Subject: Rotor for our air-driven benchtop ultracentrifuge

Hello,

Our laboratories spin down very small samples and need a fixed-angle rotor for six tubes, with a cap and a bench stand for loading. We expect to need 500 sets a year.

The tubes are round-bottomed, 4.8 mm outside, 4.5 mm bore and 19.9 mm long. Each must keep at least 200 µL while spinning, at up to 1.2 g/ml, and the pellet should gather at the tip. Users load two, three, four or six tubes. We need at least 150,000 g at the sample's outermost point.

The instrument runs at 92,000 rpm on air at 207 kPa. There is no shaft: the rotor floats over a conical stator of 100° included angle. Six slanted jets strike it on a 24 mm circle. Outside 33 mm diameter its underside must be smooth, and the cone must end at 9.5 mm across. The chamber takes a rotor up to 39 mm in diameter, and the air film carries 55 g, loaded and capped.

To stop the rotor, a pin with a 90° conical head rises 3 mm and rubs in a 4 mm hole at the centre of the tip. Whatever it rubs on will wear, and the laboratory must be able to renew it.

With full tubes at top speed, stress must stay below a third of yield. Work is at 2 to 40 °C. Rotor and cap are cleaned with mild detergent, distilled water and 70% ethanol.

The cap must stay in place during a run, yet go in and come out with gloved fingers at 20 N or less. A stylus may help.

The stand should take no more than 60 mm square of bench. The rotor must not lean by more than 1° when someone presses on its rim, and the surfaces that the jets strike must touch nothing there.

Regards

# The design

**1. What 92,000 rpm asks**

The rotor turns at 9,630 rad/s. For 150,000 g the sample must reach a radius of 150,000 × 9.81 / 9,630² = 15.9 mm, and the chamber ends at 19.5 mm. The tube bottoms therefore belong between these two, close to the outside.

A 240 µL sample at 1.2 g/ml weighs 0.29 g. At a mean radius of 13 mm it presses outwards with about 350 N. A tube with a 0.15 mm wall cannot bear that, so metal must back it along its outer side and under its tip.

**2. Tubes at 30°**

A spinning liquid stands as a wall parallel to the axis, level with the tube's outer lip. The angle thus sets the usable volume as well as the room.

- **At 20°** a tube keeps about 204 µL, which leaves only 4 µL for pipetting error. Only 0.34 of the field drives the pellet down the wall.
- **At 45°**, with the same bottom radius, the mouths' centres lie 2.7 mm from the axis, and six 5 mm bores run into one another.
- **At 30°** a tube keeps about 240 µL, half of the field acts along the wall, and the mouths' centres lie 6.4 mm out.

I choose 30°. Six cavities at 60° allow every loading pattern asked for.

Each cavity is 5 mm in bore, 0.2 mm over the tube, with a round bottom that reaches a radius of 17.6 mm. A flare to 5.5 mm leads the tube in. The tube's mouth ends about 0.1 mm below the cap's seat.

**3. A thin body round the cavities**

The body is 38.5 mm across and 31 mm high. The stator fixes the lower cone. The upper cone lies at 30°, parallel to the cavities, so the wall there is an even 1.7 mm. At the band 1.65 mm remains, and under each cavity bottom 0.96 mm. A deeper body would thicken that last wall, but would be heavier.

The body holds about 16 cm³ of metal. Steel would weigh 126 g and titanium 71 g, both too much for the air film. Aluminium 7075-T6 gives about 45 g.

A solid disc of this diameter would carry 0.41 × 2,810 × 9,630² × 0.01925² = 40 MPa at its centre. The cavities and the well raise this. I estimate 140 MPa in the webs and 95 MPa in the hub, against a yield of about 500 MPa.

A recess 12.7 mm across opens the inner side of each cavity for about 3 mm, so tweezers can reach the tube. Below it, a 10.5 mm well takes about 0.6 ml of spilt liquid. The wall between the well and each cavity thins to about 0.5 mm at the well's top edge. Ten millimetres of solid hub remain between the well and the brake's socket. The 24 mm collar on top is the finger grip.

**4. Flutes that stop short of the air seal**

The jets need faces to push on, and the outer cone must stay smooth. I cut 25 radial scallops, 0.6 mm deep and 10 mm long, centred on the 24 mm circle. They run out at 31.6 mm diameter, inside the 33 mm limit and clear of the cavity bottoms. With 24 flutes, all six jets would meet a flute at the same instant. Twenty-five shares no factor with six, so the pushes are spread out.

**5. A brake face that can be renewed**

If the pin rubbed on the aluminium, it would wear through the anodising and then into the rotor. I put a PTFE bushing in a 7 mm socket instead. Adhesive holds poorly on PTFE, so the bushing is pressed in.

It is 7.1 mm across (0/−0.03) in an H7 socket, which makes it 0.055 to 0.1 mm tight. It bottoms on the socket's floor, which takes the pin's thrust, and sits 0.1 mm inside the tip. The 4 mm bore has a 0.5 mm, 45° seat to match the pin. An M5 screw run into the bore pushes against the floor and jacks the worn bushing out.

**6. A cap that needs no twisting**

A screwed lid would turn the rotor in its stand, where friction holds only about 3 N·mm. The cap is therefore a flat LDPE disc, 22.45 mm across and 0.25 mm thick, which snaps into an undercut rim.

After rounding, the rim opens to 22.06 mm at the lip and 22.3 mm inside. The disc is wider than both, so it stays bowed and presses on the wall. Spin drives its edge outwards and seats it harder.

A finger dishes the disc to pass it in. Pressing beside the centre opens a gap at the edge for a nail or stylus. I estimate 3 N to snap it in, 10 N to press it home and 15 N to free it.

**7. A stand that stops the swivel**

A conical seat centres the rotor on the smooth ring outside 34.7 mm diameter. The flutes hang free in the pocket, and the tip clears the floor by 1.5 mm.

On a cone alone, a finger on the rim would swivel the rotor about a point some 32 mm above its tip. There are two ways to stop this:

- **A wall round the band** would act about 19 mm from that point, so a 0.2 mm gap would allow 0.6°.
- **A post in the bushing's bore** acts at the full 32 mm, and the same gap allows 0.4°.

I take the post. It is 3.7 mm across, domed, and reaches 2 mm past the tip. When the rotor comes down to it, the cone has at most 2.4 mm of side play, and the bore's mouth is 2.5 mm in radius. The dome therefore finds the hole.

The stand is 52 mm square and 16 mm high, in ABS. The rim lies well inside its foot, so pressing down on the rim cannot tip it.

**8. Making 500 sets a year**

- **Rotor:** turned from bar in two chuckings, rim side first. The cavities are drilled, reamed and ball-finished on five axes, and the flutes are ball-milled. Inside corners carry tool radii. It is then deburred, balanced and anodised blue; the fits allow for a 0.01 mm coat.
- **Bushing:** turned from PTFE rod and parted off. It is alike at both ends, so it cannot go in the wrong way round.
- **Cap:** routed from sheet on a vacuum plate, which gives a clean round edge within ±0.03 mm without a special tool.
- **Stand:** injection-moulded in a single-cavity tool. It is cored from below to walls of about 2 mm, with draft and no undercut.
- **Bought in:** only the tubes, as consumables.

**9. Assembly**

1. Press the bushing into the finished rotor from below until it bottoms.
2. Proof-spin with full tubes and cap, inside a guard.
3. Clean the rotor and lower it into the stand over the post.
4. Lay the cap beside it.

**10. Check against the brief**

- **Sample volume, 200 µL:** met, about 240 µL.
- **150,000 g:** met, 165,000 g at the sample's largest radius, 17.45 mm.
- **Loading two, three, four or six:** met.
- **Pellet at the tip:** to be tested. By geometry it centres on the outer side, 1.1 mm up the tube from the tip. The laboratory has yet to say whether that will do; if not, the tubes must lie flatter, and fewer will fit.
- **39 mm diameter:** met, 38.5 mm.
- **55 g loaded and capped:** met, about 48 g.
- **Stator cone, smooth ring and tip:** met: 100°, flutes within 31.6 mm, 9.5 mm.
- **92,000 rpm at 207 kPa:** to be tested on the instrument, once drive torque and air drag are worked out.
- **A third of yield:** estimated at 140 MPa against about 167 MPa; still to be proved by finite elements, with full tubes and the 0.5 mm wall.
- **Renewable brake face:** provided for; jacking out to be tested. A stop from top speed must shed about 300 J, and whether the PTFE bears that heat has to be worked out.
- **2 to 40 °C:** to be tested. At 2 °C only about 0.015 mm of the bushing's press may remain, and PTFE creeps. If it slackens, the socket needs a groove and the bushing a rib that snaps into it.
- **Cleaning:** met with the agents named. Bleach, strong acid and alkali would attack the aluminium.
- **Cap, 20 N and staying in:** to be tested. The largest cap, when warm, opens a gap of only about 0.3 mm at 15 N. If that is too little, the cap needs two opposite tabs, which keep it in balance.
- **Stand, 60 mm square:** met, 52 mm.
- **Lean under 1°:** met with a new bushing, about 0.4°; renew it before wear opens the gap to 0.5 mm.
- **Jet surfaces free in the stand:** met once the rotor is seated, with about 0.7 mm to spare. While it is being lowered, a rotor more than 1.5 mm off centre can brush the seat with them. That stays open: the laboratory must say whether it may, or the stand needs a guide that centres the rotor sooner.

design.py (build123d, millimetres) builds the pieces and their assembly, and ends with product, the parts list, where each made piece names the folder of its shop programs. Its other words: bodies: what moves as one, the first standing still; joins: how the copies of a body hold; joints: a tree, each at 0 in the pose drawn; after: joints that move first; loose: taken away before the rest moves; flexible: thin and springy; order: each copy with the way it comes from, and how far; show: about six seconds of the product at work; beside: lies by the product; bends: pressed aside as the other moves; yearly: how many are made in a year; spec: the ratings, loads, sizes and flows of such a product; turn: leaves its place by turning; tolerances: datums, sizes and fits that matter, by piece.

FILE: design.py
"""Air-driven fixed-angle ultracentrifuge rotor, 6 x 240 µL, with its stand and cap."""
from math import cos, radians, sin, tan

from build123d import *


# Rotor, outside; heights count from its tip
ROTOR_D, ROTOR_H = 38.5, 31
TIP_D, UNDER_SLOPE = 9.5, 40
BAND_H = 2.3
COLLAR_D, COLLAR_H = 24, 3.3
NECK_SLOPE, NECK_R = 40, 0.5
EDGE_BREAK = 0.2

# Rotor, top; depths count from its rim
RIM_D, RIM_DEPTH, SEAT_SLOPE = 22, 0.7, 15  # takes the cap; the undercut is square to the seat
LIP_R = 0.1  # leads the cap in without shaving it
DISH_D = 17  # inside it the dish is square to the cavities
RECESS_D, RECESS_DEPTH = 12.7, 6.8
WELL_D = 10.5
WELL_DEPTH, WELL_R = 14, 1  # floor of the well; at top speed the hub bears 95 MPa and the webs 140
TOOL_R = 0.2  # radius in turned inside corners

TUBE_D, TUBE_L = 4.8, 19.9
CAVITIES, CAVITY_D, TUBE_ANGLE, R_MAX = 6, TUBE_D + 0.2, 30, 17.6
BALL_DEPTH = 17.8  # centre of the round bottom; the tube's mouth ends 0.1 under the cap's seat
FLARE_D, FLARE_SLOPE = 5.5, 15  # lead-in, at the dish

# Turbine
FLUTES = 25  # shares no factor with the six drive jets
FLUTE_CIRCLE, FLUTE_DEPTH, FLUTE_R, FLUTE_SWEEP = 24, 0.6, 1, 20  # lens-shaped scallops

# Brake bushing
SOCKET_D, SOCKET_DEPTH = 7, 7
BUSHING_L = SOCKET_DEPTH - 0.1  # pressed to the socket's floor, it never stands proud
BUSHING_PRESS, LEAD_IN = 0.1, 0.3  # still tight at 2 °C
BUSHING_BORE, BRAKE_SEAT = 4, 0.5

# Cap
CAP_D, CAP_T = RIM_D + 0.45, 0.25  # a flat disc that stays bowed under the rim; thin enough for a finger to draw its edge clear
CAP_AT = (-14, 39, 0)  # it lies on the bench while the rotor is open

# Stand
STAND_W, STAND_H, CORNER_R, TOP_R = 52, 16, 6.5, 1.5
MOUTH_D = 38
POCKET_D, FLOOR_Z = 33, 2.5  # clears the flutes and the tip
POST_PLAY, POST_REACH = 0.3, 2  # a domed post enters the bushing and keeps the rotor from swivelling on its cone
WALL, INNER_R = 2, 0.5  # cored from below
DRAFT, CORE_DRAFT = 0.5, 1

ROTOR_TURN, LIFT = 27, 25


def slope(degrees):
    return tan(radians(degrees))


BAND_Z = (ROTOR_D - TIP_D) / 2 * slope(UNDER_SLOPE)
SHOULDER_Z = BAND_Z + BAND_H
COLLAR_Z = ROTOR_H - COLLAR_H
NECK_DROP = ((COLLAR_D - ROTOR_D) / 2 + (COLLAR_Z - SHOULDER_Z) * slope(TUBE_ANGLE)) / (slope(NECK_SLOPE) + slope(TUBE_ANGLE))
NECK = (COLLAR_D / 2 - NECK_DROP * slope(NECK_SLOPE), COLLAR_Z - NECK_DROP)
GROOVE = (RIM_D / 2 + RIM_DEPTH * slope(SEAT_SLOPE), ROTOR_H - RIM_DEPTH)
DISH = (DISH_D / 2, GROOVE[1] - (GROOVE[0] - DISH_D / 2) * slope(SEAT_SLOPE))
BRINK = (RECESS_D / 2, DISH[1] - (DISH_D - RECESS_D) / 2 * slope(TUBE_ANGLE))
LEDGE_Z, WELL_Z = ROTOR_H - RECESS_DEPTH, ROTOR_H - WELL_DEPTH
BALL = (R_MAX - CAVITY_D / 2, ROTOR_H - BALL_DEPTH)
CAVITY_L = (BALL[0] - DISH[0]) * sin(radians(TUBE_ANGLE)) + (DISH[1] - BALL[1]) * cos(radians(TUBE_ANGLE))
FLARE_L = (FLARE_D - CAVITY_D) / 2 / slope(FLARE_SLOPE)
CAVITY_PLACES = [Rot(0, 0, k * 360 / CAVITIES) * Pos(BALL[0], 0, BALL[1]) * Rot(0, -TUBE_ANGLE, 0) for k in range(CAVITIES)]
FLUTE_REACH = FLUTE_SWEEP + FLUTE_R - FLUTE_DEPTH
FLUTE_CENTRE = (FLUTE_CIRCLE / 2 + FLUTE_REACH * sin(radians(UNDER_SLOPE)),
                (FLUTE_CIRCLE - TIP_D) / 2 * slope(UNDER_SLOPE) - FLUTE_REACH * cos(radians(UNDER_SLOPE)))
BUSHING_D = SOCKET_D + BUSHING_PRESS
ROTOR_Z = STAND_H - (MOUTH_D - TIP_D) / 2 * slope(UNDER_SLOPE)
UP = (Align.CENTER, Align.CENTER, Align.MIN)


def corner(sketch, point):
    return sketch.vertices().sort_by_distance(point)[0]


def make_rotor():
    with BuildPart() as rotor:
        with BuildSketch(Plane.XZ) as outside:
            Polygon((0, 0), (TIP_D / 2, 0), (ROTOR_D / 2, BAND_Z), (ROTOR_D / 2, SHOULDER_Z), NECK,
                    (COLLAR_D / 2, COLLAR_Z), (COLLAR_D / 2, ROTOR_H), (0, ROTOR_H), align=None)
            fillet(corner(outside, NECK), NECK_R)
            chamfer(corner(outside, (COLLAR_D / 2, ROTOR_H)), EDGE_BREAK)
        revolve(axis=Axis.Z)

        # Undercut rim, cap seat, dish, recess and well
        with BuildSketch(Plane.XZ) as top:
            Polygon((0, WELL_Z), (WELL_D / 2, WELL_Z), (WELL_D / 2, LEDGE_Z), (RECESS_D / 2, LEDGE_Z),
                    BRINK, DISH, GROOVE, (RIM_D / 2, ROTOR_H), (COLLAR_D / 2, ROTOR_H), (0, ROTOR_H + 1), align=None)
            fillet(corner(top, (RIM_D / 2, ROTOR_H)), LIP_R)
            fillet(corner(top, (WELL_D / 2, WELL_Z)), WELL_R)
            fillet([corner(top, (RECESS_D / 2, LEDGE_Z)), corner(top, GROOVE)], TOOL_R)
        revolve(axis=Axis.Z, mode=Mode.SUBTRACT)

        # Socket of the bushing
        with BuildSketch(Plane.XZ) as socket:
            Rectangle(SOCKET_D / 2, SOCKET_DEPTH, align=Align.MIN)
            fillet(corner(socket, (SOCKET_D / 2, SOCKET_DEPTH)), TOOL_R)
        revolve(axis=Axis.Z, mode=Mode.SUBTRACT)
        chamfer(rotor.edges().group_by(Axis.Z)[0].sort_by(SortBy.RADIUS)[0], EDGE_BREAK)

        # Round-bottomed tube cavities
        with Locations(CAVITY_PLACES):
            add(cavity(), mode=Mode.SUBTRACT)

        # Flutes that the drive jets strike
        with PolarLocations(0, FLUTES), Locations(Pos(FLUTE_CENTRE[0], 0, FLUTE_CENTRE[1]) * Rot(90, 0, 0)):
            Torus(FLUTE_SWEEP, FLUTE_R, mode=Mode.SUBTRACT)
    return rotor.part


def cavity():
    with BuildPart() as room:
        with BuildSketch(Plane.XZ):
            with BuildLine():
                Polyline((CAVITY_D / 2, 0), (CAVITY_D / 2, CAVITY_L - FLARE_L), (FLARE_D - CAVITY_D / 2, CAVITY_L + FLARE_L),
                         (0, CAVITY_L + FLARE_L), (0, -CAVITY_D / 2))
                CenterArc((0, 0), CAVITY_D / 2, -90, 90)
            make_face()
        revolve(axis=Axis.Z)
    return room.part


def make_bushing():
    """Alike at both ends, so that it goes in either way."""
    with BuildPart() as bushing:
        Cylinder(BUSHING_D / 2, BUSHING_L, align=UP)
        chamfer(bushing.edges().filter_by(GeomType.CIRCLE), LEAD_IN)
        Hole(BUSHING_BORE / 2)
        chamfer(bushing.edges().filter_by(GeomType.CIRCLE).group_by(SortBy.RADIUS)[0], BRAKE_SEAT)
    return bushing.part


def make_cap():
    with BuildPart() as cap:
        Cylinder(CAP_D / 2, CAP_T, align=UP)
    return cap.part


def pocket(wall):
    """The rotor's seat and the room under it, grown by a wall."""
    mouth = MOUTH_D / 2 + wall / sin(radians(UNDER_SLOPE))
    knee = (POCKET_D / 2 + wall, STAND_H - (mouth - POCKET_D / 2 - wall) * slope(UNDER_SLOPE))
    foot = (knee[0] - (knee[1] - FLOOR_Z + wall) * slope(CORE_DRAFT), FLOOR_Z - wall)
    with BuildPart() as room:
        with BuildSketch(Plane.XZ) as section:
            Polygon((0, foot[1]), foot, knee, (mouth, STAND_H), (0, STAND_H), align=None)
            fillet(corner(section, foot), INNER_R + wall)
            fillet(corner(section, knee), INNER_R + WALL - wall)
        revolve(axis=Axis.Z)
    return room.part


def post():
    radius, top = (BUSHING_BORE - POST_PLAY) / 2, ROTOR_Z + POST_REACH
    with BuildPart() as pin:
        with BuildSketch(Plane.XZ):
            with BuildLine():
                Polyline((0, top), (0, FLOOR_Z), (radius + (top - radius - FLOOR_Z) * slope(CORE_DRAFT), FLOOR_Z), (radius, top - radius))
                CenterArc((0, top - radius), radius, 0, 90)
            make_face()
        revolve(axis=Axis.Z)
    return pin.part


def stand_block():
    with BuildPart() as block:
        with BuildSketch():
            RectangleRounded(STAND_W, STAND_W, CORNER_R)
        extrude(amount=STAND_H, taper=DRAFT)
        fillet(block.edges().group_by(Axis.Z)[-1], TOP_R)
        add(pocket(0), mode=Mode.SUBTRACT)
        add(post())
        fillet(block.edges().filter_by_position(Axis.Z, FLOOR_Z, FLOOR_Z).sort_by(SortBy.LENGTH)[0], INNER_R)
    return block.part


def stand_hollow():
    with BuildPart() as hollow:
        with BuildSketch():
            RectangleRounded(STAND_W - 2 * WALL, STAND_W - 2 * WALL, CORNER_R - WALL)
        extrude(amount=STAND_H - WALL, taper=CORE_DRAFT)
        add(pocket(WALL), mode=Mode.SUBTRACT)
        fillet(hollow.edges().group_by(Axis.Z)[-1], INNER_R)
    return hollow.part


def make_stand():
    with BuildPart() as stand:
        add(stand_block())
        add(stand_hollow(), mode=Mode.SUBTRACT)
    return stand.part


if __name__ == "__main__":
    seated = Location((0, 0, ROTOR_Z), (0, 0, ROTOR_TURN))
    assembly = Compound(children=[
        Location((0, 0, 0)) * make_stand(),  # Stand-1
        seated * make_rotor(),  # Rotor-1
        seated * Pos(0, 0, SOCKET_DEPTH - BUSHING_L) * make_bushing(),  # Brake bushing-1
        Location(CAP_AT) * make_cap(),  # Cap-1
    ])

WEIGHT, CAP_WEIGHT = 0.45, 0.001  # N
COLLAR = [COLLAR_D / 2, 0, ROTOR_Z + ROTOR_H - COLLAR_H / 2]
TUBE_MOUTH = list((Pos(0, 0, ROTOR_Z) * Rot(0, 0, ROTOR_TURN) * CAVITY_PLACES[0] * Pos(0, 0, CAVITY_L)).position)
CAP_EDGE = [CAP_AT[0] - CAP_D / 2, CAP_AT[1], CAP_T / 2]
CAP_PIVOT = [CAP_AT[0] / 2, CAP_AT[1] / 2, (ROTOR_Z + GROOVE[1] + CAP_T) / 2]
CAP_LIFT, IN_RIM = 15, 0.15  # heights of the cap's edge above its seat: in the hand, and snapped in

product = {
    "name": "Air-driven fixed-angle centrifuge rotor, 6 x 240 µL, with stand",
    "yearly": 500,
    "pieces": {
        "Stand": {"folder": "stand", "material": "ABS", "finish": "#434843 plastic"},
        "Rotor": {"folder": "rotor", "material": "aluminium 7075-T6", "finish": "#24487f anodised aluminium"},
        "Brake bushing": {"folder": "brake_bushing", "material": "PTFE", "finish": "white plastic"},
        "Cap": {"folder": "cap", "material": "LDPE", "finish": "#e9e9e2 plastic", "flexible": True},
    },
    "bodies": {"stand": ["Stand-1"], "rotor": ["Rotor-1", "Brake bushing-1"], "cap": ["Cap-1"]},
    "joins": [["Brake bushing-1", "Rotor-1", "press"]],
    "joints": [
        {"name": "rotor", "type": "turn-slide", "on": "stand", "moves": "rotor", "at": [0, 0, STAND_H], "axis": [0, 0, 1], "range": [0, LIFT], "loose": True},
        # The hand's way with the cap: up off the bench, turned over above the rotor, and down until it snaps under the lip
        {"name": "cap", "type": "turn-slide", "on": "stand", "moves": "cap", "at": CAP_PIVOT, "axis": [0, 0, 1], "about": [CAP_AT[1], -CAP_AT[0], 0],
         "range": {"slide": [0, CAP_LIFT + LIFT], "turn": [0, 180]}, "after": {"cap.slide": CAP_LIFT, "cap.turn": 180}, "loose": True},
    ],
    "bends": [["Cap-1", "Rotor-1"]],
    "beside": ["Cap-1"],
    "order": [
        {"put": ["Stand-1"]},
        {"group": "rotor", "steps": [{"put": ["Rotor-1"]}, {"put": ["Brake bushing-1"], "from": [0, 0, -1], "travel": 10}]},
        {"put": ["@rotor"], "from": [0, 0, 1], "travel": LIFT},
        {"put": ["Cap-1"], "from": [0, 0, 1], "travel": CAP_LIFT},
    ],
    "show": [
        {"move": {"cap.slide": CAP_LIFT}, "seconds": 0.7},
        {"move": {"cap.turn": 180}, "seconds": 0.7},
        {"move": {"cap.slide": IN_RIM}, "seconds": 0.5},
        {"move": {"rotor.slide": LIFT, "cap.slide": IN_RIM + LIFT}, "seconds": 0.8},
        {"move": {"rotor.turn": 1440}, "seconds": 2.8, "steady": True},
        {"move": {"rotor.slide": 0, "cap.slide": IN_RIM}, "seconds": 0.8},
    ],
    "tolerances": {  # the rim's undercut is held to ±0.02 on the diameter too; being a cone it has no entry
        "Rotor": {"general": "ISO 2768-fH", "datums": [[(RIM_D + COLLAR_D) / 4, 0, ROTOR_H], [ROTOR_D / 2, 0, BAND_Z + BAND_H / 2]],
                  "features": [{"at": [SOCKET_D / 2, 0, SOCKET_DEPTH / 2], "size": "H7", "position": 0.04},
                               {"at": [0, 0, SOCKET_DEPTH], "place": 0.05},
                               *({"at": list((place * Pos(0, 0, CAVITY_L / 2)).position), "d": CAVITY_D, "size": "H8", "position": 0.04, "ra": 0.8}
                                 for place in CAVITY_PLACES)]},
        "Brake bushing": {"general": "ISO 2768-fH", "datums": [[(BUSHING_D + BUSHING_BORE) / 4, 0, BUSHING_L]],
                          "features": [{"at": [BUSHING_D / 2, 0, BUSHING_L / 2], "size": [-0.03, 0]},
                                       {"at": [(BUSHING_D + BUSHING_BORE) / 4, 0, 0], "place": 0.05}]},
        "Cap": {"features": [{"at": [CAP_D / 2, 0, CAP_T / 2], "size": [-0.03, 0.03]}]},
    },
    "spec": {
        "rpm": 92000, "rcf": 167000, "range_c": [2, 40],
        "mates": [],
        "wetted": ["Rotor-1", "Cap-1"], "meets": ["water", "ethanol"],  # by spills and cleaning; the sample itself stays in the tubes
        "acts": [
            {"act": "set the rotor in the stand", "joint": "rotor.slide", "from": LIFT, "to": 0, "grip": "Rotor-1", "at": COLLAR, "hold": "Stand-1",
             "by": ["weight"], "curve": [[LIFT, -WEIGHT], [0, -WEIGHT]], "source": "worked"},
            {"act": "turn to the next cavity", "joint": "rotor.turn", "from": 0, "to": 360 / CAVITIES, "grip": "Rotor-1", "at": COLLAR, "hold": "Stand-1",
             "by": ["friction of its own weight on the seat"], "curve": [[0, 3.5], [2, 3], [360 / CAVITIES, 3]], "source": "worked"},
            {"act": "tube into hole", "mate": "5 x 20 tube", "from": TUBE_L, "to": 0, "at": TUBE_MOUTH, "hold": "Rotor-1",
             "by": ["wall friction", "trapped air"], "curve": [[TUBE_L, 0], [5, 0.05], [0.2, 0.1], [0, 0.3]], "source": "estimated"},
            {"act": "thin pick", "joint": "cap.turn", "from": 0, "to": 180, "grip": "Cap-1", "at": CAP_EDGE,
             "by": ["weight"], "curve": [[0, CAP_WEIGHT], [180, -CAP_WEIGHT]], "source": "worked"},
            # The cap's joint follows its edge; the finger at its centre sinks 3 further as it dishes
            {"act": "push cap", "joint": "cap.slide", "from": CAP_LIFT, "to": 0, "grip": "Cap-1", "at": list(CAP_AT), "hold": "Rotor-1",
             "by": [["Cap-1", "Rotor-1"], "dishing of the cap"], "curve": [[CAP_LIFT, 0], [RIM_DEPTH, 0], [RIM_DEPTH - LIP_R, 3], [IN_RIM, 1], [0, 10]], "source": "worked"},
            {"act": "lift", "joint": "rotor.slide", "from": 0, "to": LIFT, "grip": "Rotor-1", "at": COLLAR, "hold": "Stand-1",
             "by": ["weight"], "curve": [[0, WEIGHT], [LIFT, WEIGHT]], "source": "worked"},
            # From 6 N the edge is clear of the lip; 15 N, 3 off the centre, opens a slot of 0.4 on that side
            {"act": "hold the cap down beside its centre", "joint": "cap.slide", "from": IN_RIM, "to": 0, "grip": "Cap-1", "at": list(CAP_AT), "hold": "Rotor-1",
             "by": [["Cap-1", "Rotor-1"], "dishing of the cap"], "curve": [[IN_RIM, 0], [IN_RIM / 2, 3], [0, 15]], "source": "worked"},
            {"act": "lift its freed edge out with a nail or stylus", "joint": "cap.slide", "from": 0, "to": CAP_LIFT, "grip": "Cap-1", "at": CAP_EDGE, "hold": "Rotor-1",
             "by": ["bending of the cap"], "curve": [[0, 0.5], [RIM_DEPTH, 1], [RIM_DEPTH + 2, CAP_WEIGHT], [CAP_LIFT, CAP_WEIGHT]], "source": "estimated"},
            {"act": "tube from hole", "mate": "5 x 20 tube", "from": 0, "to": TUBE_L, "at": TUBE_MOUTH, "hold": "Rotor-1",
             "by": ["wall friction", "suction"], "curve": [[0, 0.5], [1, 0.2], [TUBE_L, 0]], "source": "estimated"},
        ],
    },
}
